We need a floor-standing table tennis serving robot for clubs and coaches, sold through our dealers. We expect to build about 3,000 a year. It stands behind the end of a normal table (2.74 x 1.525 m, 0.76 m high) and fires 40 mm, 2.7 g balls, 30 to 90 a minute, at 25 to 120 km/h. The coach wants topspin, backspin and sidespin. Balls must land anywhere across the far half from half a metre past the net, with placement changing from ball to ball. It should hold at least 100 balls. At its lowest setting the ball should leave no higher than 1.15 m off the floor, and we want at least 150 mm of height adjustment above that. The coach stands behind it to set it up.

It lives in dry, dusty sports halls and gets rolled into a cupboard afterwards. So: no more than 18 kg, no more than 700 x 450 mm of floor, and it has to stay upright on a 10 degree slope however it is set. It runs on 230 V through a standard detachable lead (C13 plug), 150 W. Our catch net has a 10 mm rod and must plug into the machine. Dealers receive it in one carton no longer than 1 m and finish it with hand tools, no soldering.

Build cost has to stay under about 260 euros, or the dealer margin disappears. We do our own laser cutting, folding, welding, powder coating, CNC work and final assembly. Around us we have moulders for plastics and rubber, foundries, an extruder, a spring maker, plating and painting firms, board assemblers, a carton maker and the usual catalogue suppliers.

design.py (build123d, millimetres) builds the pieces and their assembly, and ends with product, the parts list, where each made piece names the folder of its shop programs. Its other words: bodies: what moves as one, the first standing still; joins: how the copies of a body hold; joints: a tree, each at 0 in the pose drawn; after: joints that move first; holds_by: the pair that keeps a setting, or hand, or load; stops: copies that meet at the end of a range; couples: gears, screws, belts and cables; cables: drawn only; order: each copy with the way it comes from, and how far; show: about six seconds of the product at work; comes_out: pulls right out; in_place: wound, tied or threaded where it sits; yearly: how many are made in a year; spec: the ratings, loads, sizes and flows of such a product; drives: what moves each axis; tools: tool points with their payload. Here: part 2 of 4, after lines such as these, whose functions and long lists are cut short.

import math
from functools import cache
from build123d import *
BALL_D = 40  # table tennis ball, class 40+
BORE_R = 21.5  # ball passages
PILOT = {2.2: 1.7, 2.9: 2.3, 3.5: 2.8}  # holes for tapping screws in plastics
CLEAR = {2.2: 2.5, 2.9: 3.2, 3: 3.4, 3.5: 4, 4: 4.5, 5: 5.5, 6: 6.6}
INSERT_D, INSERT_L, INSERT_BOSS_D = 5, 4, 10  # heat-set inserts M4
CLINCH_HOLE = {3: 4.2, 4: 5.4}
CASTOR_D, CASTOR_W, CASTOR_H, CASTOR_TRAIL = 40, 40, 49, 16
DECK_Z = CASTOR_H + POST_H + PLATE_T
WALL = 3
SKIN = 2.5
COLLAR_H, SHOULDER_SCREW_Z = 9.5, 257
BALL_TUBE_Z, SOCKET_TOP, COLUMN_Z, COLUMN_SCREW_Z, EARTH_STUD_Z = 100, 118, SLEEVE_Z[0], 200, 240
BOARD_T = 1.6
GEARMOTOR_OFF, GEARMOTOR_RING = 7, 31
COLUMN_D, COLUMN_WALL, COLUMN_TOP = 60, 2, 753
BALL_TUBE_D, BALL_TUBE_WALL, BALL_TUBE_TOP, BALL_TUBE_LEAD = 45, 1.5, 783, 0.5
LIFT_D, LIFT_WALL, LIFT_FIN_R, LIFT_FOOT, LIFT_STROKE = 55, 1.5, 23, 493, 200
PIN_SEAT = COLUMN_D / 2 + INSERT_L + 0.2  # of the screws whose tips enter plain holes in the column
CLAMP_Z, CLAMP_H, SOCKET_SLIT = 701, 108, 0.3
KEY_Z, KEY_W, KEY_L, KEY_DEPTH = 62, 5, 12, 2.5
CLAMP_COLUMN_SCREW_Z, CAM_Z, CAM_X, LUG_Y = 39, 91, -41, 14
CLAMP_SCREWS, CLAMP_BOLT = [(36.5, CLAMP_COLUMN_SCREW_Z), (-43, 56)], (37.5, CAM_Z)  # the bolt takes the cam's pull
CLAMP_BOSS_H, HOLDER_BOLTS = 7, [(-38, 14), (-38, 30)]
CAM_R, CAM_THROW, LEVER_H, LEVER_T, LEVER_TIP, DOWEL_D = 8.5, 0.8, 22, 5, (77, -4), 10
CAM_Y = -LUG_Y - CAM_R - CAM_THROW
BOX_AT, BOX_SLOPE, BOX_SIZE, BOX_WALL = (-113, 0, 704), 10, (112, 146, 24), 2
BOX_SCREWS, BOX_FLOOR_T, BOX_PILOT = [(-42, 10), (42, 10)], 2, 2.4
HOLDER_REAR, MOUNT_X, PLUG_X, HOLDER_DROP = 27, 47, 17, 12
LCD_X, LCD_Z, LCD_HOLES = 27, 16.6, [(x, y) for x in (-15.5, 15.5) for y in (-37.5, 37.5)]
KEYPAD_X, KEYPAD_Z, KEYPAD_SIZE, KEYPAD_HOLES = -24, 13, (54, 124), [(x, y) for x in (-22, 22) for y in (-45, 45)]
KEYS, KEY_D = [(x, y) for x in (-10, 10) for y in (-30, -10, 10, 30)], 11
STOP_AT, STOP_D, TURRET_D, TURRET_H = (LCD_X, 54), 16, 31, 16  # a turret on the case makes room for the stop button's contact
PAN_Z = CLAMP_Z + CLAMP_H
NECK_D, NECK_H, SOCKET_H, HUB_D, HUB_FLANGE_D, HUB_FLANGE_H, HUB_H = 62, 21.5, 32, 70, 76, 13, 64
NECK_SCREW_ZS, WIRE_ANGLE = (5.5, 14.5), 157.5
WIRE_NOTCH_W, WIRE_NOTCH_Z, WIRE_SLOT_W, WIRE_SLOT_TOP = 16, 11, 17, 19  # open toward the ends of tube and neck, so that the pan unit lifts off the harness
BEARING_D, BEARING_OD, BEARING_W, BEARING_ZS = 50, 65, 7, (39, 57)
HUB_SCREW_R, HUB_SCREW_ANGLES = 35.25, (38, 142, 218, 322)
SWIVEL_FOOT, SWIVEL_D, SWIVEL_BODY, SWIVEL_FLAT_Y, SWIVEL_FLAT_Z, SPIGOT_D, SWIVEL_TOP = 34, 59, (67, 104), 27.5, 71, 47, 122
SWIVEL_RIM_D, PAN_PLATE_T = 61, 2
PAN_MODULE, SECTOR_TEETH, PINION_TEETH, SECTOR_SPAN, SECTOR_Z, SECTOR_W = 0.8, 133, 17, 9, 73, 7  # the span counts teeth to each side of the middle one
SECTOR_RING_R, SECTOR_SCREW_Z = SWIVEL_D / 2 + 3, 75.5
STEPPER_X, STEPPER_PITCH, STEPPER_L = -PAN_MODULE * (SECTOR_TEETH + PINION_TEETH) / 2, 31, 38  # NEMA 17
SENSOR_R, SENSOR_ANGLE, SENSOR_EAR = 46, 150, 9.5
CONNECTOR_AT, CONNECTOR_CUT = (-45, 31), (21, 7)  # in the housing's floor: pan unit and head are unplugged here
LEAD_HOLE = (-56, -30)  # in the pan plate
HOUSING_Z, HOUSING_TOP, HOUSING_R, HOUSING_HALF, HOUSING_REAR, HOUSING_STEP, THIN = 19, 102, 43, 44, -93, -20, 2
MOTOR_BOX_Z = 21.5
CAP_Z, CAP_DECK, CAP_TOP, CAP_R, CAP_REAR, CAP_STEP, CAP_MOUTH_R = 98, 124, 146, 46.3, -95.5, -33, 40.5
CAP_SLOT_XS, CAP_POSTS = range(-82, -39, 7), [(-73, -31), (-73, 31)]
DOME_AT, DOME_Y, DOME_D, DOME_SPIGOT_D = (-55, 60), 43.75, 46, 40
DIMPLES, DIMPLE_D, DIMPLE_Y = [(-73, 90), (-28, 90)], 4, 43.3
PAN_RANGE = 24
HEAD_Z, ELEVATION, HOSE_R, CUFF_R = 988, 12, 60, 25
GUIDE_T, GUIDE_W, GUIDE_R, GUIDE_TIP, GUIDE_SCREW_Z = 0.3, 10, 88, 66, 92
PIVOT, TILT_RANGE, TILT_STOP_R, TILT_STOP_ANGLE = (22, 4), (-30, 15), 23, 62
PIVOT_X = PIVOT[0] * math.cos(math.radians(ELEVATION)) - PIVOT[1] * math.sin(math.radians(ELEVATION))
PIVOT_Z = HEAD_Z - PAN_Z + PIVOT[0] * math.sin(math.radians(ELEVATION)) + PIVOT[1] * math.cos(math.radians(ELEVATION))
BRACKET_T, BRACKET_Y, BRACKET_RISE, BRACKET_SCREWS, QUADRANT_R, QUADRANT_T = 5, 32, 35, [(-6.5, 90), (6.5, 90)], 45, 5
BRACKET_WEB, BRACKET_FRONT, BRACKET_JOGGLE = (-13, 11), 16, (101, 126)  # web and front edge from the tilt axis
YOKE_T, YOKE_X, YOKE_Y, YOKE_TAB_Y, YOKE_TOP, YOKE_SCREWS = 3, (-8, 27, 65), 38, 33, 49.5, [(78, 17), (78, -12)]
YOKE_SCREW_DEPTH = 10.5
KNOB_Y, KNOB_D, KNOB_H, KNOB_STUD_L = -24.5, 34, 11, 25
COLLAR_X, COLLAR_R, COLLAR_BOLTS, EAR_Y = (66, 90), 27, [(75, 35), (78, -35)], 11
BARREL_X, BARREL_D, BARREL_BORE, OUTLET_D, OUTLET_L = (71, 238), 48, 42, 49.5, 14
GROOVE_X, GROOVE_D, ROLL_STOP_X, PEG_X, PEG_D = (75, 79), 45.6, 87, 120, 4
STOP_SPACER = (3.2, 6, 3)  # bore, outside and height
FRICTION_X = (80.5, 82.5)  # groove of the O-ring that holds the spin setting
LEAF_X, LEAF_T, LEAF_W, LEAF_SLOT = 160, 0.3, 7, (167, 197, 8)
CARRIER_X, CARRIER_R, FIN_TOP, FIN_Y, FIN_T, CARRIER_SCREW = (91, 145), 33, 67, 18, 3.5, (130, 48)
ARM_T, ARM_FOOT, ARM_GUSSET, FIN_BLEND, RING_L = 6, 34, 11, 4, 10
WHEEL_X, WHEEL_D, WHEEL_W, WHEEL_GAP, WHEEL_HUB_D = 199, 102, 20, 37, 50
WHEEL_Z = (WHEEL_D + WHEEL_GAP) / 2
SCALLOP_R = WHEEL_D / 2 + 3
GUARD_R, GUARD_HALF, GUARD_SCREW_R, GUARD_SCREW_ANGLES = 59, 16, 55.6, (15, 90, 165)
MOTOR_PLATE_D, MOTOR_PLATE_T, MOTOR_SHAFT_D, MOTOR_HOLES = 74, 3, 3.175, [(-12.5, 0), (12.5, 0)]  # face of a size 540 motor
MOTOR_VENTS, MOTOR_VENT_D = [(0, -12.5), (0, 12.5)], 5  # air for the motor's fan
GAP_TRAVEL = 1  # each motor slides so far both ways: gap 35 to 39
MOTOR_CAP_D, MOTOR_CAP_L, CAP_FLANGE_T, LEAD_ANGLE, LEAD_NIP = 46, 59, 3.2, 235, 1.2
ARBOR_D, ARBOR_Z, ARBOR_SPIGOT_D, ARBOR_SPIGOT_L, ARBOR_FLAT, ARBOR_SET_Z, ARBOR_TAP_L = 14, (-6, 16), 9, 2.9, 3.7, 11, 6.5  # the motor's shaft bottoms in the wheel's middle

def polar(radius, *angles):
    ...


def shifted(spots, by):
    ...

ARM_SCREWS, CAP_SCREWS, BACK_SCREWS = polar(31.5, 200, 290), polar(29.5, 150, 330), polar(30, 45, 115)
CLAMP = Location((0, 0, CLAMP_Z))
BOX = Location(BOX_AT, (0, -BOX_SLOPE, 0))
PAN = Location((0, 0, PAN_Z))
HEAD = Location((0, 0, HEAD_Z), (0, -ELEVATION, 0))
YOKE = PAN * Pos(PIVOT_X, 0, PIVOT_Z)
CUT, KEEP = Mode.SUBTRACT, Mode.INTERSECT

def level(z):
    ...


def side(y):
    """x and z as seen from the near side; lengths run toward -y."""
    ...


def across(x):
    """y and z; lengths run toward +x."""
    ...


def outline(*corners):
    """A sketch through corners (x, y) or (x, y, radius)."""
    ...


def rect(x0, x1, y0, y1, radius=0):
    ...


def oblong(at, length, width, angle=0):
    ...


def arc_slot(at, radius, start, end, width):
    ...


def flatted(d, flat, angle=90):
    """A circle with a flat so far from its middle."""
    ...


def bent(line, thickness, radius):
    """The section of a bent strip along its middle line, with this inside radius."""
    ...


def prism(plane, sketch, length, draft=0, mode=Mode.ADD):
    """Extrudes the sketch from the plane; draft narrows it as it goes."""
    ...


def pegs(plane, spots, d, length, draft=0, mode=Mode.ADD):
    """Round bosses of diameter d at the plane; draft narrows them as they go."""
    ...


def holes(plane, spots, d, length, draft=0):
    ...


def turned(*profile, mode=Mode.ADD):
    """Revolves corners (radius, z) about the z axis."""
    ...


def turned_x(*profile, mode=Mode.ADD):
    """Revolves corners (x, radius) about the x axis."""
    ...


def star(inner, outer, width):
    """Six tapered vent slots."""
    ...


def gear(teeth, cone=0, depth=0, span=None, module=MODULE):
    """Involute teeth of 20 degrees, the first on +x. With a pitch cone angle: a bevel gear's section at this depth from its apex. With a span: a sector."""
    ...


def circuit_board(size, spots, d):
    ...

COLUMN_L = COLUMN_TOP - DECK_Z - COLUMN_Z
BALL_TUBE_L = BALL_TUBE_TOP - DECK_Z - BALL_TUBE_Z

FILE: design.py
LIFT_L = PAN_Z + SOCKET_H - LIFT_FOOT
COLUMN_HOLES = [(90, COLUMN_SCREW_Z - COLUMN_Z), (0, SHOULDER_SCREW_Z - COLUMN_Z), *[(a, CLAMP_Z + CLAMP_COLUMN_SCREW_Z - DECK_Z - COLUMN_Z) for a in (90, 270)]]  # direction and height
KEYWAY = (CLAMP_Z + KEY_Z - LIFT_STROKE - LIFT_FOOT, CLAMP_Z + KEY_Z - LIFT_FOOT)  # the key's middle at both ends of the stroke


def radial(angle, radius):
    """A sketch plane that faces outward at this angle round the z axis; its y is z."""
    return Plane((*polar(radius, angle)[0], 0), x_dir=(*polar(1, angle + 90)[0], 0), z_dir=(*polar(1, angle)[0], 0))


def make_column():
    with BuildPart() as column:
        pegs(level(0), [(0, 0)], COLUMN_D, COLUMN_L)
        holes(level(0), [(0, 0)], COLUMN_D - 2 * COLUMN_WALL, COLUMN_L)
        for angle, z in COLUMN_HOLES:
            holes(radial(angle, COLUMN_D / 2), [(0, z)], CLEAR[4], -5)
    return column.part


def make_ball_tube():
    with BuildPart() as tube:
        pegs(level(0), [(0, 0)], BALL_TUBE_D, BALL_TUBE_L)
        holes(level(0), [(0, 0)], BALL_TUBE_D - 2 * BALL_TUBE_WALL, BALL_TUBE_L)
        chamfer([tube.edges().group_by(Axis.Z)[end].sort_by(SortBy.RADIUS)[end] for end in (0, -1)], BALL_TUBE_LEAD)  # lead-ins: inside for the balls, outside for the lift tube
    return tube.part


def lift_section(stock=0):
    """Fins guide the balls; two have lips that hold the flat harness by both edges, and the wide one takes the keyway."""
    with BuildSketch() as fins:
        with PolarLocations(LIFT_D / 2 - 3, 8):
            Rectangle(5, 1.6)
        with Locations((0, LIFT_D / 2 - 4)):
            Rectangle(10, 6.6)
        for s in (-1, 1):
            add(arc_slot((0, 0), LIFT_FIN_R + 0.6, *sorted((WIRE_ANGLE + 9 * s, WIRE_ANGLE + 22 * s)), 1.1))
        Circle(LIFT_FIN_R, mode=CUT)
    with BuildSketch() as section:
        Circle(LIFT_D / 2 + stock)
        Circle(LIFT_D / 2 - LIFT_WALL, mode=CUT)
        add(fins.sketch)
    return section.sketch


def make_lift_tube():
    with BuildPart() as tube:  # extruded, and turned on its outside
        prism(level(0), lift_section(), LIFT_L)
        chamfer([face.outer_wire().edge() for face in tube.faces().filter_by(Plane.XY)], 0.5)
        prism(side(LIFT_D / 2), oblong((0, sum(KEYWAY) / 2), LIFT_STROKE + KEY_L, KEY_W + 0.2, 90), KEY_DEPTH, mode=CUT)
        holes(side(LIFT_D / 2), [(0, PAN_Z + z - LIFT_FOOT) for z in NECK_SCREW_ZS], 4, 6)
        prism(radial(WIRE_ANGLE, LIFT_D / 2), rect(-WIRE_NOTCH_W / 2, WIRE_NOTCH_W / 2, PAN_Z + WIRE_NOTCH_Z - LIFT_FOOT, LIFT_L + 5, 1.5), -7, mode=CUT)
    return tube.part


def ear(corners, depth, mode=Mode.ADD):
    prism(side(0), outline(*corners), depth, 1, mode)


def clamp_pockets():
    """Outline and depth of what hollows the three lugs from the joint face."""
    return [([(-49.5, 49.5, 4.5), (-20, 49.5), (-20, CLAMP_H - 3.5), (-49.5, CLAMP_H - 3.5, 4.5)], LUG_Y - WALL), ([(-43, 10, 1), (-22, 10), (-22, 34), (-43, 34, 1)], LUG_Y - WALL), ([(24, 3), (54.5, 3), (54.5, 25.5), (24, 25.5)], 8)]


@cache
def clamp_half():
    column, lift, step = COLUMN_D / 2, LIFT_D / 2 + 0.05, COLUMN_TOP - CLAMP_Z
    with BuildPart() as half:
        ear([(-52, 47, 7), (-22, 47), (-22, CLAMP_H - 1), (-52, CLAMP_H - 1, 7)], LUG_Y)  # for the cam bolt
        ear([(-45, 8, 3), (-24, 8), (-24, 36), (-45, 36, 3)], LUG_Y)  # for the box holder
        ear([(26, 0.5), (57, 0.5), (57, 28), (26, 28)], 11)  # socket for the catch net's frame
        holes(level(0), [(45, 0)], 10, 29)
        for x in (38, 44, 50):
            prism(level(0), outline((x - 1.2, -11.1), (x + 1.2, -11.1), (x + 0.5, -10.2), (x - 0.5, -10.2)), 29, mode=CUT)
        for (x, z), wide in ((CLAMP_SCREWS[0], 8), (CLAMP_BOLT, 11)):
            prism(side(0), oblong((x - 4, z), wide + 8, wide), CLAMP_BOSS_H, 1)
        pegs(side(-PIN_SEAT), [(0, CLAMP_COLUMN_SCREW_Z)], INSERT_BOSS_D, -3)
        turned((0, 0), (column + SKIN, 0), (column + SKIN, step + 1), (lift + 4, step + 4), (lift + 4, CLAMP_H), (0, CLAMP_H))
        turned((0, 0), (column, 0), (column, step), (lift, step + 1.5), (lift, CLAMP_H - 0.5), (lift + 0.5, CLAMP_H), (0, CLAMP_H), mode=CUT)
        split(bisect_by=Plane.XZ, keep=Keep.TOP)
        for corners, depth in clamp_pockets():
            ear(corners, depth, CUT)
        pegs(side(0), CLAMP_SCREWS[1:], 7, LUG_Y - 1, -1)
        pegs(side(0), [(CAM_X, CAM_Z)], 9, LUG_Y - 1, -1)
        prism(side(0), oblong((lift + 3.7, CAM_Z), 4, 2.4, 90), 5, 1, CUT)
        prism(side(0), rect(-60, 0, 66, CLAMP_H), 1, mode=CUT)  # the slit that the cam draws shut
        prism(side(0), rect(-60, 60, 0, 66), SOCKET_SLIT, mode=CUT)  # the screws draw this part tight on the column
        holes(side(0), [(CAM_X, CAM_Z)], CLEAR[5] + 0.3, LUG_Y, 0.6)
        holes(side(0), [CLAMP_BOLT], CLEAR[5], CLAMP_BOSS_H)
        holes(side(0), HOLDER_BOLTS, CLEAR[4], LUG_Y)
        holes(side(-PIN_SEAT), [(0, CLAMP_COLUMN_SCREW_Z)], INSERT_D, -6)
    return half.part


def make_near_clamp():
    with BuildPart() as clamp:
        add(clamp_half())
        holes(side(0), CLAMP_SCREWS, CLEAR[2.9], LUG_Y)
        holes(side(-LUG_Y), CLAMP_SCREWS[1:], 5.9, CLAMP_BOSS_H - LUG_Y, 0.6)
    return clamp.part


def make_far_clamp():
    with BuildPart() as half:
        add(clamp_half())
        prism(side(-LIFT_D / 2 - 1), oblong((0, KEY_Z), KEY_L, KEY_W, 90), 0.3 - KEY_DEPTH - 1)  # key: guides the lift and ends its stroke
        holes(side(0), CLAMP_SCREWS, PILOT[2.9], 8)
    with BuildPart() as clamp:
        add(mirror(half.part, Plane.XZ, mode=Mode.PRIVATE))
    return clamp.part


def lever_fork(mode=Mode.ADD):
    """The slot round the bolt."""
    prism(side(15), outline((3.2, -2.8), (3.2, 2.8), (-40, 3.6), (-40, -3.6)), 30, mode=mode)


def lever_eye(mode=Mode.ADD):
    """Lets a key reach the front bolt."""
    pegs(side(10), [(CLAMP_BOLT[0] - CAM_X, 0)], 7, 70, -1, mode)


def make_cam_lever():
    axis = (-CAM_X, -CAM_Y)  # of the column
    tip = shifted([LEVER_TIP], axis)[0]
    blade = bent([(3, -4), (axis[0] + 18, axis[1] - 41), tip], LEVER_T, 55)
    with BuildPart() as crease:  # the face steps back under a line that sweeps down from the cam
        prism(level(0), Pos(0, 0.7 - LEVER_T) * blade, -LEVER_H, -0.8)
        prism(side(0), outline((9, -1), (32, -1.5, 60), (62, -13), (9, -13)), 40, mode=KEEP)
    with BuildSketch() as plan:
        add(blade)
        with Locations((-0.15, CAM_THROW)):  # shut, it lies just past its centre
            Circle(CAM_R)
        add(rect(axis[0] - 1.5, axis[0] + 1.5, axis[1] - 36, axis[1] - LIFT_D / 2 - 4.1))  # stop on the sleeve
        for back in (8, 16):  # grip ribs
            with Locations((tip[0] + 1.2 - 0.85 * back, tip[1] - 2.1 - 0.53 * back)):
                Circle(1.2)
    with BuildPart() as lever:
        for way in (1, -1):
            prism(level(0), plan.sketch, way * LEVER_H / 2, 0.8)
        prism(side(30), outline((-20, -15), (axis[0] + 30, -15), (tip[0] + 1, -7.5, 5), (tip[0] + 1, 7.5, 5), (axis[0] + 30, 15), (-20, 15)), 60, mode=KEEP)
        for way in (1, -1):
            holes(level(0), [(0, 0)], DOWEL_D + 0.1, way * LEVER_H / 2, -0.6)
        add(crease.part, mode=CUT)
        lever_fork(CUT)
        lever_eye(CUT)
    return lever.part


def make_box_holder():
    y, front = LUG_Y + 1, BOX_SIZE[0] / 2 + 0.3
    bolts = [(BOX.inverse() * CLAMP * Location((x, 0, z))).position for x, z in HOLDER_BOLTS]
    with BuildPart() as holder:
        prism(across(HOLDER_REAR), bent([(-y, 30), (-y, 1 - HOLDER_DROP), (y, 1 - HOLDER_DROP), (y, 30)], 2, 2), 70)
        prism(side(20), outline((HOLDER_REAR, -HOLDER_DROP), (78, -HOLDER_DROP), (78, -7), (82, -7), (87, 22, 2), (front, 22, 2), (front, 0), (HOLDER_REAR, 0, 2)), 40, mode=KEEP)
        prism(side(20), rect(front + 4, front + 16, 2, 17, 1.5), 40, mode=CUT)
        holes(side(20), [(p.X, p.Z) for p in bolts], CLEAR[4], 40)
        holes(level(-HOLDER_DROP), [(MOUNT_X, 0)], CLEAR[4], 2)
    return holder.part


def box_body(inset):
    x, y = BOX_SIZE[0] / 2 - inset, BOX_SIZE[1] / 2 - inset
    with BuildPart() as body:
        prism(level(0), rect(-x, x, -y, y), BOX_SIZE[2] - inset, 1)
        fillet(body.edges().filter_by(Axis.Y).group_by(Axis.Z)[-1], 3 - inset)
    return body.part


def make_box_case():
    ceiling = BOX_SIZE[2] - BOX_WALL
    lcd, keypad = shifted(LCD_HOLES, (LCD_X, 0)), shifted(KEYPAD_HOLES, (KEYPAD_X, 0))
    with BuildPart() as case:
        add(box_body(0))
        add(box_body(BOX_WALL), mode=CUT)
        prism(level(ceiling), rect(LCD_X - 12.45, LCD_X + 12.45, -35.95, 35.95), BOX_WALL, mode=CUT)
        holes(level(ceiling), shifted(KEYS, (KEYPAD_X, 0)), KEY_D + 0.8, BOX_WALL)
        pegs(level(ceiling), lcd, 4.8, LCD_Z - ceiling, 1)
        holes(level(LCD_Z), lcd, PILOT[2.2], 5.8)
        pegs(level(ceiling), keypad, 6, KEYPAD_Z + BOARD_T - ceiling, 1)
        holes(level(KEYPAD_Z + BOARD_T), keypad, PILOT[2.9], 8.2)
        holes(side(80), BOX_SCREWS, CLEAR[2.9], 160)
        pegs(level(BOX_SIZE[2]), [STOP_AT], TURRET_D, TURRET_H, 1)
        holes(level(ceiling), [STOP_AT], TURRET_D - 2 * BOX_WALL, TURRET_H, 1)
        prism(level(ceiling + TURRET_H), Pos(*STOP_AT) * flatted(STOP_D + 0.2, STOP_D / 2 - 0.9), BOX_WALL, mode=CUT)  # the flat keeps the button from turning
    return case.part


def make_box_trim():
    length, height, lean = BOX_SIZE[0] / 2, BOX_SIZE[2], math.tan(math.radians(1))
    with BuildPart() as trim:  # its back leans like the case's side
        prism(level(-1), rect(-length, length, 0, height, 3), 3)
        fillet(trim.faces().sort_by(Axis.Z)[-1].edges(), 1)
        prism(across(-60), outline((-5, 5 * lean), (30, -30 * lean), (30, -3), (-5, -3)), 120, mode=CUT)
        holes(level(2), BOX_SCREWS, CLEAR[2.9], -4)
    return trim.part


def make_box_floor():
    t = BOX_FLOOR_T
    x, y = BOX_SIZE[0] / 2 - BOX_WALL - 0.5, BOX_SIZE[1] / 2 - BOX_WALL - 0.3 - t / 2
    with BuildPart() as floor:
        prism(across(-x), bent([(-y, 14.5), (-y, t / 2), (y, t / 2), (y, 14.5)], t, 1.5 * t), 2 * x)
        holes(side(80), BOX_SCREWS, BOX_PILOT, 160)
        holes(level(0), [(MOUNT_X, 0)], CLINCH_HOLE[4], t)
        prism(level(0), Pos(PLUG_X, 0) * outline((-5.5, -10, 2), (5.5, -9, 2), (5.5, 9, 2), (-5.5, 10, 2)), t, mode=CUT)  # cut-out for a DE-9 socket
        holes(level(0), [(PLUG_X, -12.5), (PLUG_X, 12.5)], 3.2, t)
        for at in [(x, y) for x in range(-36, -5, 6) for y in (-38, 38)]:
            prism(level(0), oblong(at, 30, 2.5, 90), t, mode=CUT)
    return floor.part


def make_keymat():
    foot, top = KEYPAD_Z + BOARD_T, BOX_SIZE[2] - BOX_WALL
    with BuildPart() as mat:
        prism(level(top), rect(-19, 19, -39.5, 39.5, 4), foot - top, 1)
        prism(level(foot), rect(-17.2, 17.2, -37.7, 37.7, 2.5), top - foot - 1.2, 1, CUT)
        pegs(level(top), KEYS, KEY_D, 4, 3)
        holes(level(top - 1.2), KEYS, KEY_D - 3, 3.2, 3)
        pegs(level(top + 2), KEYS, 3.4, foot + 5.5 - top - 2, 2)  # plungers, 0.5 over the switches
    return mat.part


def make_keypad_board():
    return circuit_board(KEYPAD_SIZE, KEYPAD_HOLES, CLEAR[2.9])


# ---------------------------------------------------------------- pan unit

PAN_PLATE_TOP = HUB_H + PAN_PLATE_T
HUB_SCREWS = polar(HUB_SCREW_R, *HUB_SCREW_ANGLES)
STEPPER_SCREWS = [(STEPPER_X + x * STEPPER_PITCH / 2, y * STEPPER_PITCH / 2) for x in (-1, 1) for y in (-1, 1)]
SENSOR_SCREW = polar(SENSOR_R + SENSOR_EAR, SENSOR_ANGLE)
CIRCLIP_T, CIRCLIP_GROOVE_D, SWIVEL_SEAT_D = 2, 47, BEARING_D + 0.01  # seat k6
PINION_H = SECTOR_W + 6


def make_pan_hub():
    socket, seat, flange = LIFT_D / 2 + 0.05, BEARING_OD / 2, HUB_FLANGE_D / 2
    with BuildPart() as hub:
        turned((socket + 0.5, 0), (NECK_D / 2, 0), (NECK_D / 2, NECK_H), (HUB_D / 2, NECK_H), (HUB_D / 2, HUB_H - HUB_FLANGE_H), (flange, HUB_H - HUB_FLANGE_H), (flange, HUB_H), (seat + 0.3, HUB_H), (seat, HUB_H - 0.3),
               (seat, BEARING_ZS[0]), (seat - 1.5, BEARING_ZS[0]), (seat - 1.5, SOCKET_H + 1.5), (LIFT_FIN_R, SOCKET_H + 1.5), (LIFT_FIN_R, SOCKET_H), (socket, SOCKET_H), (socket, 0.5))
        holes(level(HUB_H), HUB_SCREWS, 3, -8)
        holes(side(NECK_D / 2), [(0, z) for z in NECK_SCREW_ZS], CLEAR[4], 5)
        prism(radial(WIRE_ANGLE, NECK_D / 2), rect(-WIRE_SLOT_W / 2, WIRE_SLOT_W / 2, -5, WIRE_SLOT_TOP, 3), -7, mode=CUT)
    return hub.part


def make_bearing_spacer():
    with BuildPart() as spacer:
        pegs(level(0), [(0, 0)], BEARING_OD - 0.4, BEARING_ZS[1] - BEARING_ZS[0] - BEARING_W)
        holes(level(0), [(0, 0)], BEARING_OD - 4, 20)
    return spacer.part


def make_swivel():
    seat, body, clip = SWIVEL_SEAT_D / 2, SWIVEL_D / 2, BEARING_ZS[0] - 0.1
    with BuildPart() as swivel:
        turned((BORE_R + 1.2, SWIVEL_FOOT), (seat - 0.5, SWIVEL_FOOT), (seat, SWIVEL_FOOT + 0.5), (seat, clip - CIRCLIP_T - 0.15), (CIRCLIP_GROOVE_D / 2, clip - CIRCLIP_T - 0.15), (CIRCLIP_GROOVE_D / 2, clip), (seat, clip),
               (seat, HUB_H), (BEARING_D / 2 + 2, HUB_H), (BEARING_D / 2 + 2, SWIVEL_BODY[0]), (SWIVEL_RIM_D / 2, SWIVEL_BODY[0]), (SWIVEL_RIM_D / 2, SWIVEL_FLAT_Z), (body, SWIVEL_FLAT_Z),
               (body, SWIVEL_BODY[1] - 0.5), (body - 0.5, SWIVEL_BODY[1]), (SPIGOT_D / 2, SWIVEL_BODY[1]), (SPIGOT_D / 2, SWIVEL_TOP - 0.5), (SPIGOT_D / 2 - 0.5, SWIVEL_TOP),
               (BORE_R, SWIVEL_TOP), (BORE_R, SWIVEL_FOOT + 2.4))
        prism(level(SWIVEL_FLAT_Z), rect(-20, 20, SWIVEL_FLAT_Y, 40), 40, mode=CUT)
        holes(side(SWIVEL_FLAT_Y), BRACKET_SCREWS, 5, 10)
        holes(side(-body), [(0, SECTOR_SCREW_Z)], 3, -10)
        holes(across(-body), [(0, GUIDE_SCREW_Z)], 3, 10)
    return swivel.part


def make_pan_plate():
    with BuildPart() as plate:
        with BuildSketch():
            Circle(39)
            add(outline((-25, -28), (-25, 28), (-31, 39, 3), (-85, 39, 6), (-85, -39, 6), (-31, -39, 3)))
        extrude(amount=PAN_PLATE_T)
        holes(level(0), [(0, 0)], SWIVEL_RIM_D + 1, PAN_PLATE_T)  # passes over the swivel's rim, and holds down the upper bearing's outer ring
        holes(level(0), [(STEPPER_X, 0)], 22.1, PAN_PLATE_T)
        holes(level(0), HUB_SCREWS + STEPPER_SCREWS + CAP_POSTS, CLEAR[3], PAN_PLATE_T)
        holes(level(0), SENSOR_SCREW, CLINCH_HOLE[3], PAN_PLATE_T)
        holes(level(0), [LEAD_HOLE], RUBBER_GROMMET_HOLE, PAN_PLATE_T)
    return plate.part


def sector_blank():
    ring, top = SECTOR_RING_R, SECTOR_Z + SECTOR_W
    with BuildPart() as vane:  # blocks the home sensor on one side of the middle
        revolve(Rot(0, 0, SENSOR_ANGLE) * (Plane.XZ * outline((SENSOR_R - 0.6, SECTOR_Z - 3.5), (SENSOR_R + 0.6, SECTOR_Z - 3.5), (SENSOR_R + 0.7, SECTOR_Z), (SENSOR_R - 0.7, SECTOR_Z))), Axis.Z, PAN_RANGE + 4)
    with BuildPart() as sector:
        prism(level(SECTOR_Z), Rot(0, 0, 180) * gear(SECTOR_TEETH, span=SECTOR_SPAN, module=PAN_MODULE), SECTOR_W)
        turned((0, top), (0, SECTOR_Z + WALL), (49.3, SECTOR_Z + WALL), (49.6, top), mode=CUT)
        turned((0, SWIVEL_FLAT_Z), (ring - 0.1, SWIVEL_FLAT_Z), (ring, SECTOR_Z), (ring - 0.2, top), (0, top))
        add(vane.part)
        prism(level(SECTOR_Z), outline((SWIVEL_RIM_D / 2 + 0.3, -4.6), (37, -5.5), (37, 5.5), (SWIVEL_RIM_D / 2 + 0.3, 4.6)), PAN_PLATE_TOP + 1 - SECTOR_Z, 1)  # stop, between two screw heads
        holes(level(SECTOR_Z), [(34.6, -2.2), (34.6, 2.2)], 2.2, -4)
        prism(level(SWIVEL_FLAT_Z), flatted(SWIVEL_D + 0.1, SWIVEL_FLAT_Y + 0.05), 10, mode=CUT)
    return sector.part


def make_pan_sector():
    with BuildPart() as sector:
        add(sector_blank())
        holes(side(-SECTOR_RING_R), [(0, SECTOR_SCREW_Z)], CLEAR[3], -4)
    return sector.part


def make_pan_pinion():
    with BuildPart() as pinion:
        prism(level(0), gear(PINION_TEETH, module=PAN_MODULE), SECTOR_W + 1)
        pegs(level(SECTOR_W + 1), [(0, 0)], 9.6, PINION_H - SECTOR_W - 1, 2)
        prism(level(0), flatted(4.92, 1.96), PINION_H, mode=CUT)  # pressed on the stepper's 5 mm D shaft, between the flat's end and a push-on ring
    return pinion.part


@cache
def housing_body(inset):
    foot, floor = HOUSING_Z + inset, MOTOR_BOX_Z + inset
    with BuildPart() as motor_box:
        prism(level(HOUSING_TOP), rect(HOUSING_REAR - 10, HOUSING_STEP - inset, inset - HOUSING_HALF, HOUSING_HALF - inset), floor - HOUSING_TOP - 1, 0.8)
        prism(side(50), outline((HOUSING_REAR + inset, HOUSING_TOP), (HOUSING_REAR + 5 + inset, floor, 15 - inset), (0, floor), (0, HOUSING_TOP)), 100, mode=KEEP)
        fillet([e for e in motor_box.edges() if abs(e.center().Y) > 35 and e.center().Z < HOUSING_TOP - 1 and e.center().X < HOUSING_STEP - 8], 5 - inset)
    with BuildPart() as body:
        turned((0, foot), (HOUSING_R - 1.5 - inset, foot, 5 - inset), (HOUSING_R - inset, HOUSING_TOP), (0, HOUSING_TOP))
        add(motor_box.part)
    return body.part


def make_pan_housing():
    with BuildPart() as crease:  # the drum is thicker above a line that climbs toward the front
        turned((0, HOUSING_Z), (HOUSING_R - 2.2, HOUSING_Z), (HOUSING_R + 0.3, HOUSING_Z + 30), (HOUSING_R + 1, CAP_Z - 0.5), (0, CAP_Z - 0.5))
        prism(side(50), outline((HOUSING_STEP - 2, 32), (42, CAP_Z), (HOUSING_STEP - 2, CAP_Z)), 100, mode=KEEP)
    with BuildPart() as housing:
        add(housing_body(0))
        add(crease.part)
        add(housing_body(THIN), mode=CUT)
        pegs(level(HUB_H), CAP_POSTS, 6.6, MOTOR_BOX_Z + 1.5 - HUB_H, -1)
        holes(level(HUB_H), CAP_POSTS, PILOT[2.9], -11)
        holes(level(MOTOR_BOX_Z), CAP_POSTS, 4.6, HUB_H - MOTOR_BOX_Z - 13, 1)
        holes(level(HOUSING_Z), [(0, 0)], NECK_D + 0.4, THIN)
        prism(level(MOTOR_BOX_Z), Pos(CONNECTOR_AT) * rect(-CONNECTOR_CUT[0] / 2, CONNECTOR_CUT[0] / 2, -CONNECTOR_CUT[1] / 2, CONNECTOR_CUT[1] / 2, 0.5), THIN, mode=CUT)
        for s in (-1, 1):
            holes(side(s * 50), [DOME_AT], DOME_SPIGOT_D + 0.2, s * 11)
            holes(side(s * DIMPLE_Y), DIMPLES, DIMPLE_D - 1, -s, -40)
    return housing.part


def dome_body(inset):
    with BuildPart() as body:
        with BuildSketch(Plane.XZ):
            with Locations((0, 8 - 42)):
                Circle(42 - inset)
            add(outline((0, -inset), (DOME_D / 2 - 2.5 * inset, -inset), (DOME_D / 2 - 2.5 * inset - 0.6, 10), (0, 10)), mode=KEEP)
        revolve(axis=Axis.Z)
    return body.part


def make_vent_dome():
    with BuildPart() as dome:
        add(dome_body(0))
        pegs(level(0), [(0, 0)], DOME_SPIGOT_D, -THIN)
        add(dome_body(THIN), mode=CUT)
        prism(level(10), Rot(0, 0, 30) * star(4, 17, 3), -12, 1, CUT)
    return dome.part


@cache
def cap_body(inset):
    r, rear = CAP_R - inset, CAP_REAR + inset
    with BuildPart() as body:
        with BuildSketch(level(CAP_Z)) as plan:
            Circle(r)
            add(outline((0, -r), (0, r), (rear, r, 5 - inset), (rear, -r, 5 - inset)))
        extrude(amount=CAP_TOP - CAP_Z + 2, taper=0.8)
        prism(side(50), outline((rear + 0.9, CAP_Z), (60, CAP_Z), (60, CAP_DECK - inset), (CAP_STEP - inset, CAP_DECK - inset, 3 + inset), (CAP_STEP - 0.8 - inset, CAP_TOP - inset, 4 - inset),
                                (rear + 1.6, CAP_TOP - inset, 22 - inset), (rear - 2, CAP_Z + 8), (rear - 2, CAP_Z - 1)), 100, mode=KEEP)
    return body.part


def make_pan_cap():
    with BuildPart() as cap:
        add(cap_body(0))
        add(cap_body(THIN), mode=CUT)
        prism(level(CAP_DECK - THIN), flatted(2 * CAP_MOUTH_R, -CAP_STEP - 1.5, 180), THIN + 1, mode=CUT)
        pegs(level(PAN_PLATE_TOP), CAP_POSTS, 8.8, CAP_TOP - PAN_PLATE_TOP - 1.2, -0.6)
        holes(level(PAN_PLATE_TOP + THIN), CAP_POSTS, 6, CAP_TOP, -0.6)
        holes(level(PAN_PLATE_TOP), CAP_POSTS, CLEAR[2.9], THIN)
        for x in CAP_SLOT_XS:
            top = CAP_TOP - (7 if x > -78 else 11)
            for s in (-1, 1):
                prism(side(s * 50), oblong((x, (CAP_Z + 9 + top) / 2), top - CAP_Z - 9, 2, 90), s * 8, mode=CUT)
    return cap.part


# ---------------------------------------------------------------- tilt

TILT_STOP = polar(TILT_STOP_R, TILT_STOP_ANGLE)[0]  # on the far side


def make_tilt_bracket():
    foot, y, x = SECTOR_Z + SECTOR_W, BRACKET_Y + BRACKET_T / 2, PIVOT_X
    web, low, (rear, front) = PIVOT_Z + BRACKET_RISE + BRACKET_T / 2, SWIVEL_FLAT_Y + BRACKET_T / 2, BRACKET_WEB
    with BuildPart() as bracket:  # rises behind the hose and arches over it
        prism(across(-20), bent([(low, foot), (low, BRACKET_JOGGLE[0]), (y, BRACKET_JOGGLE[1]), (y, web), (-y, web), (-y, PIVOT_Z - 20)], BRACKET_T, BRACKET_T), 70)
        prism(side(40), outline((-12, foot, 2), (12, foot, 2), (12, 140, 20), (x + BRACKET_FRONT, PIVOT_Z - 2, 20), (x + BRACKET_FRONT, PIVOT_Z + 23, 4), (x + front, PIVOT_Z + 29), (x + front, web + 5),
                                (x + rear, web + 5), (x + rear, PIVOT_Z, 20), (-12, 140, 20)), 80, mode=KEEP)
        prism(side(-20), outline((x + rear - 1, PIVOT_Z + 8), (x + rear + 1, PIVOT_Z - 8, 4), (x + 7, PIVOT_Z - 8, 4), (x + BRACKET_FRONT + 1, PIVOT_Z + 8), (x + 30, PIVOT_Z - 30), (x - 30, PIVOT_Z - 30)), 20, mode=CUT)
        holes(side(40), [(x, PIVOT_Z)], 5, 80)
        holes(side(40), BRACKET_SCREWS, CLEAR[5], 20)
        holes(side(40), shifted([TILT_STOP], (x, PIVOT_Z)), 5, 10)
    return bracket.part


def make_quadrant():
    seat, (rear, front) = BRACKET_RISE + BRACKET_T, BRACKET_WEB
    with BuildPart() as quadrant:  # round about the tilt axis; it hooks over the bracket's web, and the knob's screw bears on it
        with BuildSketch():
            Circle(QUADRANT_R)
            add(outline((rear - 2, seat), (front, seat), (front, BRACKET_RISE - 3), (26, BRACKET_RISE - 3), (26, 50), (rear - 2, 50)), mode=KEEP)
        extrude(amount=QUADRANT_T)
    return quadrant.part


YOKE_EARS = [tuple((YOKE.inverse() * HEAD * Pos(x, 0, z)).position)[::2] for x, z in YOKE_SCREWS]


def make_yoke():
    y, tab, (rear, top_end, front), knee = YOKE_Y + YOKE_T / 2, YOKE_TAB_Y + YOKE_T / 2, YOKE_X, YOKE_TOP - 2 * YOKE_T
    with BuildPart() as yoke:  # drawn upright about the tilt axis
        for s in (-1, 1):
            prism(level(-20), bent([(rear, s * y), (top_end + 4, s * y), (top_end + 20, s * tab), (front, s * tab)], YOKE_T, YOKE_T), 80)
        prism(side(45), outline((rear, knee), (rear, -10, 6), (front, -10, 4), (front, 0, 4), (front - 6, 31, 4), (top_end, 31, 3), (top_end, knee)), 90, mode=KEEP)
        prism(across(rear), bent([(-y, knee - 1), (-y, YOKE_TOP - YOKE_T / 2), (y, YOKE_TOP - YOKE_T / 2), (y, knee - 1)], YOKE_T, YOKE_T), top_end - rear)
        holes(side(45), [(0, 0)], 8, 90)
        holes(side(45), YOKE_EARS, CLEAR[3.5], 90)
        prism(side(45), arc_slot((0, 0), TILT_STOP_R, TILT_STOP_ANGLE - TILT_RANGE[1] + 0.5, TILT_STOP_ANGLE - TILT_RANGE[0] - 0.5, 6.4), 10, mode=CUT)  # its ends stop the tilt
        holes(level(YOKE_TOP), [(0, KNOB_Y)], CLEAR[6], -YOKE_T)
    return yoke.part


GUIDE_FOOT = -(SPIGOT_D + GUIDE_T) / 2
GUIDE_END = tuple((PAN.inverse() * HEAD * Pos(GUIDE_TIP, 0, math.sqrt(BORE_R**2 - GUIDE_W**2 / 4) - GUIDE_T / 2)).position)[::2]
GUIDE_CORNER = (GUIDE_FOOT, GUIDE_END[1] - (GUIDE_END[0] - GUIDE_FOOT) * math.tan(math.radians(ELEVATION)))
GUIDE_CENTRE = (GUIDE_FOOT + GUIDE_R, 0, GUIDE_CORNER[1] - GUIDE_R * math.tan(math.radians(45 - ELEVATION / 2)))


def make_ball_guide():
    tail, step = -(SWIVEL_D + GUIDE_T) / 2, SWIVEL_BODY[1] + 0.5 + GUIDE_T / 2
    with BuildPart() as guide:  # a smooth outer track for the balls, over the hose's folds and into the collar, where its tip slides
        prism(side(GUIDE_W / 2), bent([(tail, GUIDE_SCREW_Z - 5), (tail, step), (GUIDE_FOOT, step), (GUIDE_FOOT, SWIVEL_TOP)], GUIDE_T, 4 * GUIDE_T), GUIDE_W)
        prism(side(GUIDE_W / 2), bent([(GUIDE_FOOT, SWIVEL_TOP), GUIDE_CORNER, GUIDE_END], GUIDE_T, GUIDE_R), GUIDE_W)
        holes(across(tail - 1), [(0, GUIDE_SCREW_Z)], 3.2, 2)
    return guide.part


def make_ribbed_hose():
    bend = math.radians(90 - ELEVATION)
    reach = HOSE_R * math.tan(bend / 2)
    start, first, cuff = HEAD_Z - PAN_Z - reach, CAP_DECK + 1, COLLAR_X[0] - 13
    length = start - first + HOSE_R * bend + cuff - reach

    def station(s):
        """The plane across the hose, so far along it from its first rib."""
        s -= start - first
        angle, past = min(max(s / HOSE_R, 0), bend), s - min(max(s, 0), HOSE_R * bend)
        way = Vector(math.sin(angle), 0, math.cos(angle))
        return Plane(Vector(HOSE_R * (1 - math.cos(angle)), 0, start + HOSE_R * math.sin(angle)) + way * past, x_dir=(0, 1, 0), z_dir=way)

    rows = [(SWIVEL_BODY[1] - first, CUFF_R), *[(length * k / 26, 30.5 if k % 2 else CUFF_R) for k in range(27)], (length + 13, CUFF_R)]
    with BuildPart() as hose:
        for mode in (Mode.ADD, CUT):
            for s, radius in rows:
                with BuildSketch(station(s)):
                    Circle(radius if mode == Mode.ADD else radius - (1.55 if 0 < s < length - 1 else 2))  # the cuffs are stretched over their spigots
            loft(ruled=True, mode=mode)
    return hose.part


# ---------------------------------------------------------------- head


def stop_window(mode=Mode.ADD):
    """The stop screw's half turn."""
    prism(side(0), rect(ROLL_STOP_X - 3.6, COLLAR_X[1] + 1, -STOP_SPACER[1] / 2, 40), 35, -1, mode)

@cache
def collar_half():
    (rear, front), bore, (top, bottom), rim = COLLAR_X, BARREL_D / 2 + 0.03, COLLAR_BOLTS, COLLAR_R + 0.2
    with BuildPart() as half:
        ear([(top[0] - 7.5, 20), (top[0] + 7.5, 20), (top[0] + 7.5, top[1] + 8, 4), (top[0] - 7.5, top[1] + 8, 4)], EAR_Y)
        ear([(bottom[0] - 10, -20), (bottom[0] - 10, bottom[1] - 9, 8), (bottom[0] + 10, bottom[1] - 9, 8), (bottom[0] + 10, -20)], EAR_Y)
        ear([(top[0] - 5.5, rim), (top[0] + 5.5, rim), (top[0] + 5.5, top[1] + 6, 2), (top[0] - 5.5, top[1] + 6, 2)], EAR_Y - WALL, CUT)
        ear([(bottom[0] - 7.5, -rim), (bottom[0] - 7.5, bottom[1] - 6.5, 5.5), (bottom[0] + 7.5, bottom[1] - 6.5, 5.5), (bottom[0] + 7.5, -rim)], EAR_Y - WALL, CUT)
        pegs(side(0), COLLAR_BOLTS, 7.4, EAR_Y - 1, -1)
        pegs(side(-YOKE_TAB_Y), YOKE_SCREWS, 8.6, -20, -1)
        for x, z in YOKE_SCREWS:  # gussets
            prism(side(-YOKE_TAB_Y), rect(rear + 1.5, x, z - 1.2, z + 1.2), -20, -1)
        turned_x((rear - 12, 0), (rear - 12, BORE_R + 0.6), (rear - 11.8, SPIGOT_D / 2 - 0.5), (rear - 11, SPIGOT_D / 2), (rear, SPIGOT_D / 2), (rear + 0.6, COLLAR_R), (front - 0.6, COLLAR_R), (front, bore), (front, 0))
        turned_x((rear - 12, 0), (rear - 12, BORE_R + 0.6), (rear - 10, BORE_R), (BARREL_X[0] - 0.4, BORE_R), (BARREL_X[0], bore), (GROOVE_X[0] + 0.1, bore), (GROOVE_X[0] + 0.25, GROOVE_D / 2 + 0.2),
                 (GROOVE_X[1] - 0.25, GROOVE_D / 2 + 0.2), (GROOVE_X[1] - 0.1, bore), (front, bore), (front, 0), mode=CUT)
        split(bisect_by=Plane.XZ, keep=Keep.TOP)
        stop_window(CUT)
        prism(side(0), rect(rear - 13, front + 1, -50, -10), 0.8, mode=CUT)  # the slit that the lower bolt draws shut
        holes(side(0), COLLAR_BOLTS, CLEAR[4] + 0.2, EAR_Y, 0.6)
        holes(side(-YOKE_TAB_Y), YOKE_SCREWS, PILOT[3.5] + 0.1, -YOKE_SCREW_DEPTH, 0.6)
    return half.part


def make_near_collar():
    with BuildPart() as collar:
        add(collar_half())
    return collar.part


def make_far_collar():
    with BuildPart() as collar:
        add(mirror(collar_half(), Plane.XZ, mode=Mode.PRIVATE))
    return collar.part


def make_barrel():
    (rear, front), r, bore, lip = BARREL_X, BARREL_D / 2, BARREL_BORE / 2, OUTLET_D / 2
    grooves = [corner for x0, x1 in (GROOVE_X, FRICTION_X) for corner in ((x0, r), (x0, GROOVE_D / 2), (x1, GROOVE_D / 2), (x1, r))]
    with BuildPart() as barrel:
        turned_x((rear, bore + 0.7), (rear, r - 0.4), (rear + 0.4, r), *grooves, (front - OUTLET_L, r), (front - OUTLET_L, lip),
                 (front - 0.5, lip), (front, lip - 0.5), (front, bore + 2), (front - 6, bore), (rear + 1.4, bore))
        holes(side(30), [(WHEEL_X, WHEEL_Z), (WHEEL_X, -WHEEL_Z)], 2 * SCALLOP_R, 60)
        holes(side(30), [(PEG_X, 0)], PEG_D + 0.2, 60)
        prism(side(30), oblong((sum(LEAF_SLOT[:2]) / 2, 0), LEAF_SLOT[1] - LEAF_SLOT[0] + 4, LEAF_SLOT[2]), 15, mode=CUT)
        holes(side(30), [(LEAF_X, 0)], 3, 15)
        holes(level(30), [(ROLL_STOP_X, 0)], 3, -15)
    return barrel.part


def make_ball_spring():
    y = BARREL_D / 2 + LEAF_T / 2
    with BuildPart() as leaf:  # holds the leading ball back until the next one pushes it
        prism(level(-LEAF_W / 2), bent([(LEAF_X - 4.5, y), (LEAF_SLOT[0] + 2, y), (LEAF_SLOT[1] - 9, BALL_D / 2 - 2), (LEAF_SLOT[1] - 2.5, BALL_D / 2 + 1)], LEAF_T, 2), LEAF_W)
        holes(side(30), [(LEAF_X, 0)], 3.2, 10)
    return leaf.part


def fin_plan(way):
    rear, front = CARRIER_X
    return outline((rear + 3, way * 22), (front, way * 22), (front, way * FIN_TOP), (rear + 8, way * FIN_TOP, 14))


def arm_plan():
    with BuildSketch() as plan:
        with Locations((WHEEL_X, WHEEL_Z)):
            Circle(MOTOR_PLATE_D / 2 - 1)
        add(rect(CARRIER_X[1] - 4, WHEEL_X, ARM_FOOT, FIN_TOP))
        add(rect(0, 300, 0, FIN_TOP - 0.5), mode=KEEP)
        with Locations((WHEEL_X, WHEEL_Z)):
            Circle(17, mode=CUT)
    return plan.sketch


def fin_blend(y, way):
    """The blend between the drum and the face of a fin that stands at y."""
    foot = way * math.sqrt(CARRIER_R**2 - y**2)
    with BuildSketch() as blend:
        Circle(CARRIER_R - 0.05)
        add(rect(y + 0.05, 1, *sorted((0, way * 50))))
        fillet(blend.vertices().sort_by_distance((y, foot, 0))[0], FIN_BLEND)
        add(rect(y - 6, y + 1, foot - 4, foot + 5) if way > 0 else rect(y - 6, y + 1, foot - 5, foot + 1), mode=KEEP)
    return blend.sketch


@cache
def carrier_casting():
    (rear, front), wall, root = CARRIER_X, CARRIER_X[1] - FIN_T, side(ARM_T - FIN_Y)
    with BuildPart() as drum:
        turned_x((rear, 0), (rear, CARRIER_R, 2), (front, CARRIER_R), (front, 0))
        prism(side(0), rect(rear, front, -40, 40), 40, 1.5, KEEP)
    with BuildPart() as pocket:
        turned_x((rear, 0), (rear, CARRIER_R - SKIN), (front, CARRIER_R - SKIN), (front, 0))
        prism(side(0), rect(rear + 3, wall, -40, 40), 40, 2.5, KEEP)
    with BuildPart() as gusset:  # it ends short of the tyre
        prism(root, rect(wall, front + 20, ARM_FOOT, ARM_FOOT + FIN_T + 0.5), -ARM_GUSSET, 2)
        prism(level(0), outline((wall, 0), (front, 0), (front + ARM_GUSSET + 3, ARM_T - FIN_Y), (wall, ARM_T - FIN_Y)), FIN_TOP, mode=KEEP)
    with BuildPart() as ledge:  # behind the arm, the front wall's draft runs the other way
        prism(root, rect(wall, front + 0.6, ARM_FOOT - 2, FIN_TOP + 2), ARM_T - FIN_Y, 2.7)
        prism(side(0), rect(rear, WHEEL_X, ARM_FOOT - 0.5, FIN_TOP), FIN_Y, 1.5, KEEP)
    with BuildPart() as half:  # the fin is a box that the other half's lid shuts; its front wall braces the motor's arm
        prism(side(0), fin_plan(1), FIN_Y, 1.5)
        prism(root, arm_plan(), ARM_T, 2)
        add(ledge.part)
        add(gusset.part)
        prism(side(0), fin_plan(-1), SKIN, 1.5)  # lid for the other half's fin
        add(drum.part)
        for y, way in ((-FIN_Y, 1), (-SKIN, -1)):
            prism(across(rear + 5.5), fin_blend(y, way), front - rear - 6.5)
        add(pocket.part, mode=CUT)
        prism(side(0), outline((rear + 5.7, 22), (wall, 22), (wall, FIN_TOP - SKIN, 2), (rear + 10.3, FIN_TOP - SKIN, 11.5)), FIN_Y - FIN_T, 2.5, CUT)
        pegs(side(0), [CARRIER_SCREW], 8, FIN_Y - 1, -2)
        holes(across(rear), [(0, 0)], BARREL_D, front - rear)
        pegs(side(-BARREL_D / 2), [(PEG_X, 0)], 6.4, 8, -3)
        pegs(side(-BARREL_D / 2), [(PEG_X, 0)], PEG_D, -2.2, 3)  # keys the barrel
    return half.part


def make_carrier_half():
    with BuildPart() as half:
        add(carrier_casting())
        holes(side(0), [CARRIER_SCREW], 4, 10)
        holes(side(0), [(CARRIER_SCREW[0], -CARRIER_SCREW[1])], CLEAR[4], SKIN)
        holes(side(-FIN_Y), shifted(ARM_SCREWS, (WHEEL_X, WHEEL_Z)), 3, -ARM_T)
    return half.part


def make_barrel_ring():
    r, rim = BARREL_D / 2 + 0.05, CARRIER_R - 0.5
    with BuildPart() as ring:
        turned((r, 0), (r + 1.9, 0), (r + 2.1, RING_L - THIN), (rim - 2.2, RING_L - THIN), (rim - 1.9, 0), (rim, 0), (rim - 0.2, RING_L, 1.5), (r + 0.1, RING_L))
    return ring.part


def make_motor_plate():
    with BuildPart() as plate:
        pegs(level(0), [(0, 0)], MOTOR_PLATE_D, MOTOR_PLATE_T)
        prism(level(0), outline((-53, -33), (-53, -41), (-43.2, -41), (-43.2, -52.4, 1), (24, -52.4, 1), (24, -28)), MOTOR_PLATE_T)  # keeps fingers out between tyre, barrel and barrel ring, with room for the gap's setting
        holes(level(0), [(0, 0)], 13.1, MOTOR_PLATE_T)
        holes(level(0), MOTOR_HOLES, CLEAR[3], MOTOR_PLATE_T)
        holes(level(0), MOTOR_VENTS, MOTOR_VENT_D, MOTOR_PLATE_T)
        for at in ARM_SCREWS:  # slots that set the gap between the wheels
            prism(level(0), oblong(at, CLEAR[3] + 2 * GAP_TRAVEL, CLEAR[3], 90), MOTOR_PLATE_T, mode=CUT)
        holes(level(0), CAP_SCREWS + BACK_SCREWS, 3, MOTOR_PLATE_T)
    return plate.part


def motor_cap_body(inset):
    r = MOTOR_CAP_D / 2 - inset
    with BuildPart() as body:
        turned((0, 0), (r + 2, 0), (r + 1.9, 9 - inset), (r - 0.2, 10 - inset), (r - 1.2, MOTOR_CAP_L - 1.5 - inset, 4 - inset), (0, MOTOR_CAP_L - inset))
    return body.part


def make_motor_cap():
    with BuildPart() as cap:
        add(motor_cap_body(0))
        pegs(level(0), [(0, 0)], MOTOR_CAP_D + 9, CAP_FLANGE_T)
        for at in CAP_SCREWS:
            prism(level(0), oblong((0.9 * at[0], 0.9 * at[1]), 14, 8, math.degrees(math.atan2(at[1], at[0]))), CAP_FLANGE_T)
        pegs(level(8), polar(MOTOR_CAP_D / 2 - 0.9, *range(0, 360, 30)), 3.6, 34, 1)  # ribs
        add(motor_cap_body(1.8), mode=CUT)
        holes(level(0), CAP_SCREWS, CLEAR[3], CAP_FLANGE_T)
        prism(level(MOTOR_CAP_L + 1), star(3, 11, 2.6), -5, 1, CUT)
        prism(level(0), Rot(0, 0, LEAD_ANGLE) * rect(18, 32, -1.6, 1.6), LEAD_NIP, 2, CUT)  # nips the lead on the plate, as its strain relief
    return cap.part


def guard_body(inset):
    with BuildPart() as body:
        turned((0, inset - GUARD_HALF), (GUARD_R - 0.6 - inset, inset - GUARD_HALF, 3.5 - inset), (GUARD_R - inset, GUARD_HALF), (0, GUARD_HALF))
    return body.part


def guard_reach():
    """How far a guard goes: over the wheel's outer half, and past the carrier's fin round to the barrel."""
    low, high, step = -GUARD_HALF, GUARD_HALF, -4  # behind the wheel it stays under the fin's lid
    with BuildPart() as reach:
        prism(across(-70), outline((-0.6, low), (1.1, high), (70, high), (70, low)), 140)
        prism(across(0), outline((-47, low), (-42.5, step), (-42.2, high), (5, high), (5, low)), 70)
        prism(across(-42), outline((-47, low), (-42.5, step), (5, step), (5, low)), 45)
        prism(across(-70), outline((-35, low), (-34.4, step), (5, step), (5, low)), 70)  # clears the barrel ring
        pegs(level(low), [(0, 0)], 2 * SCALLOP_R - 3, 4, 1)  # its cheek fills the barrel's scallop
    return reach.part


def make_guard():
    posts = polar(GUARD_SCREW_R, *GUARD_SCREW_ANGLES)
    with BuildPart() as guard:
        add(guard_body(0))
        add(guard_body(THIN), mode=CUT)
        pegs(level(GUARD_HALF), posts, 4.8, 1.5 - 2 * GUARD_HALF, -0.6)
        add(guard_body(0), mode=KEEP)
        add(guard_reach(), mode=KEEP)
        prism(level(-GUARD_HALF - 1), star(4, 15, 3), THIN + 2, 1, CUT)  # air for the motor, too narrow for a finger
        holes(level(GUARD_HALF), posts, PILOT[2.2], -7)
        holes(level(-GUARD_HALF), posts, 2.8, 2 * GUARD_HALF - 8.5, 0.6)
    return guard.part


def make_guard_back():
    with BuildSketch() as front:  # goes on under the motor plate's edge, which closes the rest
        Circle(GUARD_R)
        add(rect(14, 70, -47, 2), mode=KEEP)
        Circle(MOTOR_PLATE_D / 2 + 0.5, mode=CUT)
    with BuildPart() as back:
        with BuildSketch():
            Circle(GUARD_R)
            add(rect(-70, 70, 1, 70), mode=KEEP)
            add(front.sketch)
            Circle(17, mode=CUT)
            add(arc_slot((0, 0), 44, 38, 72, 4), mode=CUT)  # window on the tyre's side, too narrow for a finger
        extrude(amount=THIN)
        holes(level(0), polar(GUARD_SCREW_R, *GUARD_SCREW_ANGLES), CLEAR[2.2], THIN)
        holes(level(0), BACK_SCREWS, CLEAR[3], THIN)
    return back.part


def make_wheel_arbor():
    r, spigot, (shoulder, top) = ARBOR_D / 2, ARBOR_SPIGOT_D / 2, ARBOR_Z
    tip = shoulder - ARBOR_SPIGOT_L
    with BuildPart() as arbor:
        turned((0, tip), (spigot - 0.3, tip), (spigot, tip + 0.3), (spigot, shoulder), (r, shoulder), (r, top - 0.3), (r - 0.3, top), (0, top))
        holes(level(0), [(0, 0)], MOTOR_SHAFT_D + 0.02, top)
        holes(level(top), [(0, 0)], 4, -0.5, 45)
        holes(level(tip), [(0, 0)], 3, ARBOR_TAP_L)
        prism(level(shoulder), rect(-r, r, ARBOR_FLAT, r), -ARBOR_SPIGOT_L, mode=CUT)
        holes(across(0), [(0, ARBOR_SET_Z)], 3, r)
    return arbor.part


def make_wheel_hub():
    r, w, back = WHEEL_HUB_D / 2, WHEEL_W / 2, ARBOR_Z[0]
    face = back - WALL
    with BuildPart() as hub:
        turned((0, face), (10.7, face), (10.8, -w - 2), (13, -w - 2), (13.1, face), (r - 2.7, face), (r - 2.6, -w), (r - 0.12, -w), (r, 0), (r - 0.12, w), (r - 2.3, w), (r - 2.7, back), (0, back))
        prism(level(back), flatted(ARBOR_SPIGOT_D + 0.05, ARBOR_FLAT + 0.05), -WALL, mode=CUT)
    return hub.part


def make_tyre():
    with BuildPart() as tyre:  # EVA foam; its tread is trued after it is glued on the hub
        pegs(level(0), [(0, 0)], WHEEL_D, WHEEL_W)
        holes(level(0), [(0, 0)], WHEEL_HUB_D, WHEEL_W)
    return tyre.part


# ---------------------------------------------------------------- bought parts

HEADS = {  # diameter and height
    "ISO4762": {3: (5.5, 3), 4: (7, 4), 5: (8.5, 5)},
    "ISO7380": {3: (5.7, 1.65), 4: (7.6, 2.2), 5: (9.5, 2.75)},
    "TAPPING": {2.2: (4.2, 1.8), 2.9: (5.5, 2.4), 3.5: (6.6, 2.9)},
}
WASHERS = {4: (4.3, 9, 0.8), 5: (5.3, 10, 1), "wide 3": (3.2, 9, 0.8), "penny 3": (3.2, 15, 1), "serrated 4": (4.3, 8, 0.5)}  # bore, outside, thickness


def hexagon(plane, flats, length, mode=Mode.ADD):
    with BuildSketch(plane) as sketch:
        RegularPolygon(flats / 2, 6, major_radius=False)
    extrude(sketch.sketch, length, mode=mode)


def block(x0, x1, y0, y1, z0, z1, radius=0, mode=Mode.ADD):
    prism(level(z0), rect(x0, x1, y0, y1, radius), z1 - z0, mode=mode)


@cache
def screw(name):
    """A standard screw by its name; the head stands on z = 0."""
    kind, size = name.split()
    d, length = map(float, size.lstrip("M").split("x"))
    r = d / 2
    tip = [(0, -length), (0.2 * r, -length), (r, 0.8 * d - length)] if kind == "TAPPING" else [(0, -length), (0.77 * r, -length), (r, 0.12 * d - length)]
    head, high = HEADS.get(kind, {}).get(d, (0, 0))
    top = {
        "ISO4762": [(r, 0), (head / 2, 0), (head / 2, 0.9 * high), (0.45 * head, high)],
        "ISO7380": [(r, 0), (head / 2, 0), (head / 2, 0.15 * high), (0.42 * head, 0.6 * high), (0.24 * head, high)],
        "TAPPING": [(r, 0), (head / 2, 0), (head / 2, 0.55 * high), (0.33 * head, high)],
        "ISO10642": [(r, -0.62 * d), (1.12 * d, 0)],
    }.get(kind, [(r, 0)])
    with BuildPart() as part:
        turned(*tip, *top, (0, high))
        if kind == "TAPPING":
            for angle in (0, 90):
                prism(level(high), Rot(0, 0, angle) * rect(-0.45 * d, 0.45 * d, -0.1 * d, 0.1 * d), -0.5 * high, mode=CUT)
        elif kind != "ROD":
            hexagon(level(high), {"ISO4762": 0.8, "ISO4026": 0.5}.get(kind, 0.63) * d, -0.35 * d, CUT)
    return part.part


def ring(bore, outside, length):
    with BuildPart() as part:
        turned((bore / 2, 0), (outside / 2, 0), (outside / 2, length), (bore / 2, length))
    return part.part


def nut(d, flats, high, collar=0):
    with BuildPart() as part:
        hexagon(level(0), flats, high)
        if collar:
            pegs(level(high), [(0, 0)], 0.94 * flats, collar, 15)
        holes(level(0), [(0, 0)], d, high + collar)
    return part.part


def flanged_bush(bore, outside, length, flange, thick):
    with BuildPart() as bush:
        turned((bore / 2, thick - length), (outside / 2 - 0.3, thick - length), (outside / 2, thick - length + 0.3), (outside / 2, 0), (flange / 2, 0), (flange / 2, thick), (bore / 2, thick))
    return bush.part


def make_castor_stem():
    with BuildPart() as stem:
        turned((0, -21), (3.5, -21), (3.5, 0), (4, 0), (4, 14), (3, 15), (0, 15))
        hexagon(level(0), 13, -3)
    return stem.part


def make_castor_hood(braked=False):
    axle = [(CASTOR_TRAIL, CASTOR_D / 2 - CASTOR_H)]
    with BuildPart() as hood:
        with BuildSketch(Plane.XZ):
            with Locations(*axle):
                Circle(CASTOR_D / 2 + 3)
                Rectangle(3 * CASTOR_D, 3 * CASTOR_D, rotation=20, align=(Align.CENTER, Align.MAX), mode=CUT)
        extrude(amount=CASTOR_W / 2 - 0.5, both=True)
        fillet(hood.edges().filter_by(GeomType.CIRCLE), 1.5)
        pegs(level(-3.2), [(0, 0)], 17, -20)
        if braked:  # foot lever
            prism(side(7), bent([(CASTOR_TRAIL + 10, -11), (CASTOR_TRAIL + 20, -9), (CASTOR_TRAIL + 31, -1)], 3, 5), 14)
        pegs(side(7), axle, 24, 14)
        for y in (-7, CASTOR_W / 2):
            holes(side(y), axle, CASTOR_D + 2, CASTOR_W / 2 - 7)
        holes(side(7), axle, 6.2, 14)
        holes(level(0), [(0, 0)], 7.2, -21.2)
    return hood.part


def make_castor_wheels():
    r, w = CASTOR_D / 2, CASTOR_W / 2
    half = [(3, 7.3), (r, 7.3, 2.5), (r, w, 2.5), (14.4, w), (14.4, w - 1.5), (4.8, w - 1.5), (4.8, w), (0, w)]
    with BuildPart() as wheels:
        turned(*half, *[(x, -z, *radius) for x, z, *radius in half[::-1]])
    return wheels.part


def make_gearmotor():
    middle = [(0, -GEARMOTOR_OFF)]
    with BuildPart() as motor:
        pegs(level(0), middle, 37, -24)
        pegs(level(-24), middle, 34.5, -30.8)
        pegs(level(-54.8), middle, 10, -2.5)
        pegs(level(-57.3), middle, 32.5, -1.6)  # encoder board, magnet and plug
        pegs(level(-57.3), middle, 14, -10.5)
        block(-7.5, 7.5, -21, -15, -64.3, -57.3)
        pegs(level(0), [(0, 0)], 12, 6)
        holes(level(6), [(0, 0)], 6.06, -12)
        holes(level(0), shifted(polar(GEARMOTOR_RING / 2, *range(30, 360, 60)), middle[0]), 3, -4)
    return motor.part


def motor_shaft(d, z0, z1, flat=0):
    with BuildPart() as shaft:
        turned((0, z0), (d / 2, z0), (d / 2, z1 - 0.3), (d / 2 - 0.3, z1), (0, z1))
        if flat:
            block(-d, d, d / 2 - 0.5, d, z1 - flat, z1, mode=CUT)
    return shaft.part


def make_wheel_motor():
    with BuildPart() as motor:
        turned((MOTOR_SHAFT_D / 2 + 0.02, -5.5), (MOTOR_SHAFT_D / 2 + 0.02, 4.5), (6.5, 4.5), (6.5, 0), (17.9, 0, 0.9), (17.9, -43), (17.4, -43), (17.4, -50), (6.5, -50), (6.5, -53), (0, -53), (0, -5.5))
        for s in (-1, 1):
            block(s * 11.8 - 0.2, s * 11.8 + 0.2, -1.8, 1.8, -56, -50)  # terminals
            block(-6.3, 6.3, s * 17.9 - 2, s * 17.9 + 2, -18, -6, mode=CUT)
        holes(level(0), MOTOR_HOLES, 3, -4)
        holes(level(0), MOTOR_VENTS, MOTOR_VENT_D, -4)
    return motor.part


def make_stepper():
    with BuildPart() as motor:
        block(-21.15, 21.15, -21.15, 21.15, -STEPPER_L, 0)
        chamfer(motor.edges().filter_by(Axis.Z), 4.5)
        pegs(level(0), [(0, 0)], 22, 2)
        holes(level(2), [(0, 0)], 5.2, -9)
        holes(level(0), shifted(STEPPER_SCREWS, (-STEPPER_X, 0)), 3, -4.5)
        block(-7, 7, -26, -21, 3 - STEPPER_L, 10 - STEPPER_L)  # four-way socket
    return motor.part


def make_home_sensor():
    with BuildPart() as sensor:
        block(-4.5, 4.5, -2.5, 2.5, 0, 6)
        block(-1.5, 1.5, -2.5, 2.5, 2.5, 6, mode=CUT)
        prism(level(0), oblong((SENSOR_EAR - 2, 0), 10, 6), 2)
        holes(level(0), [(SENSOR_EAR, 0)], 3.2, 2)
    return sensor.part


def bearing_ring(bore, outside):
    with BuildPart() as part:
        add(ring(bore, outside, BEARING_W))
        chamfer(part.edges().filter_by(GeomType.CIRCLE), 0.3)
    return part.part
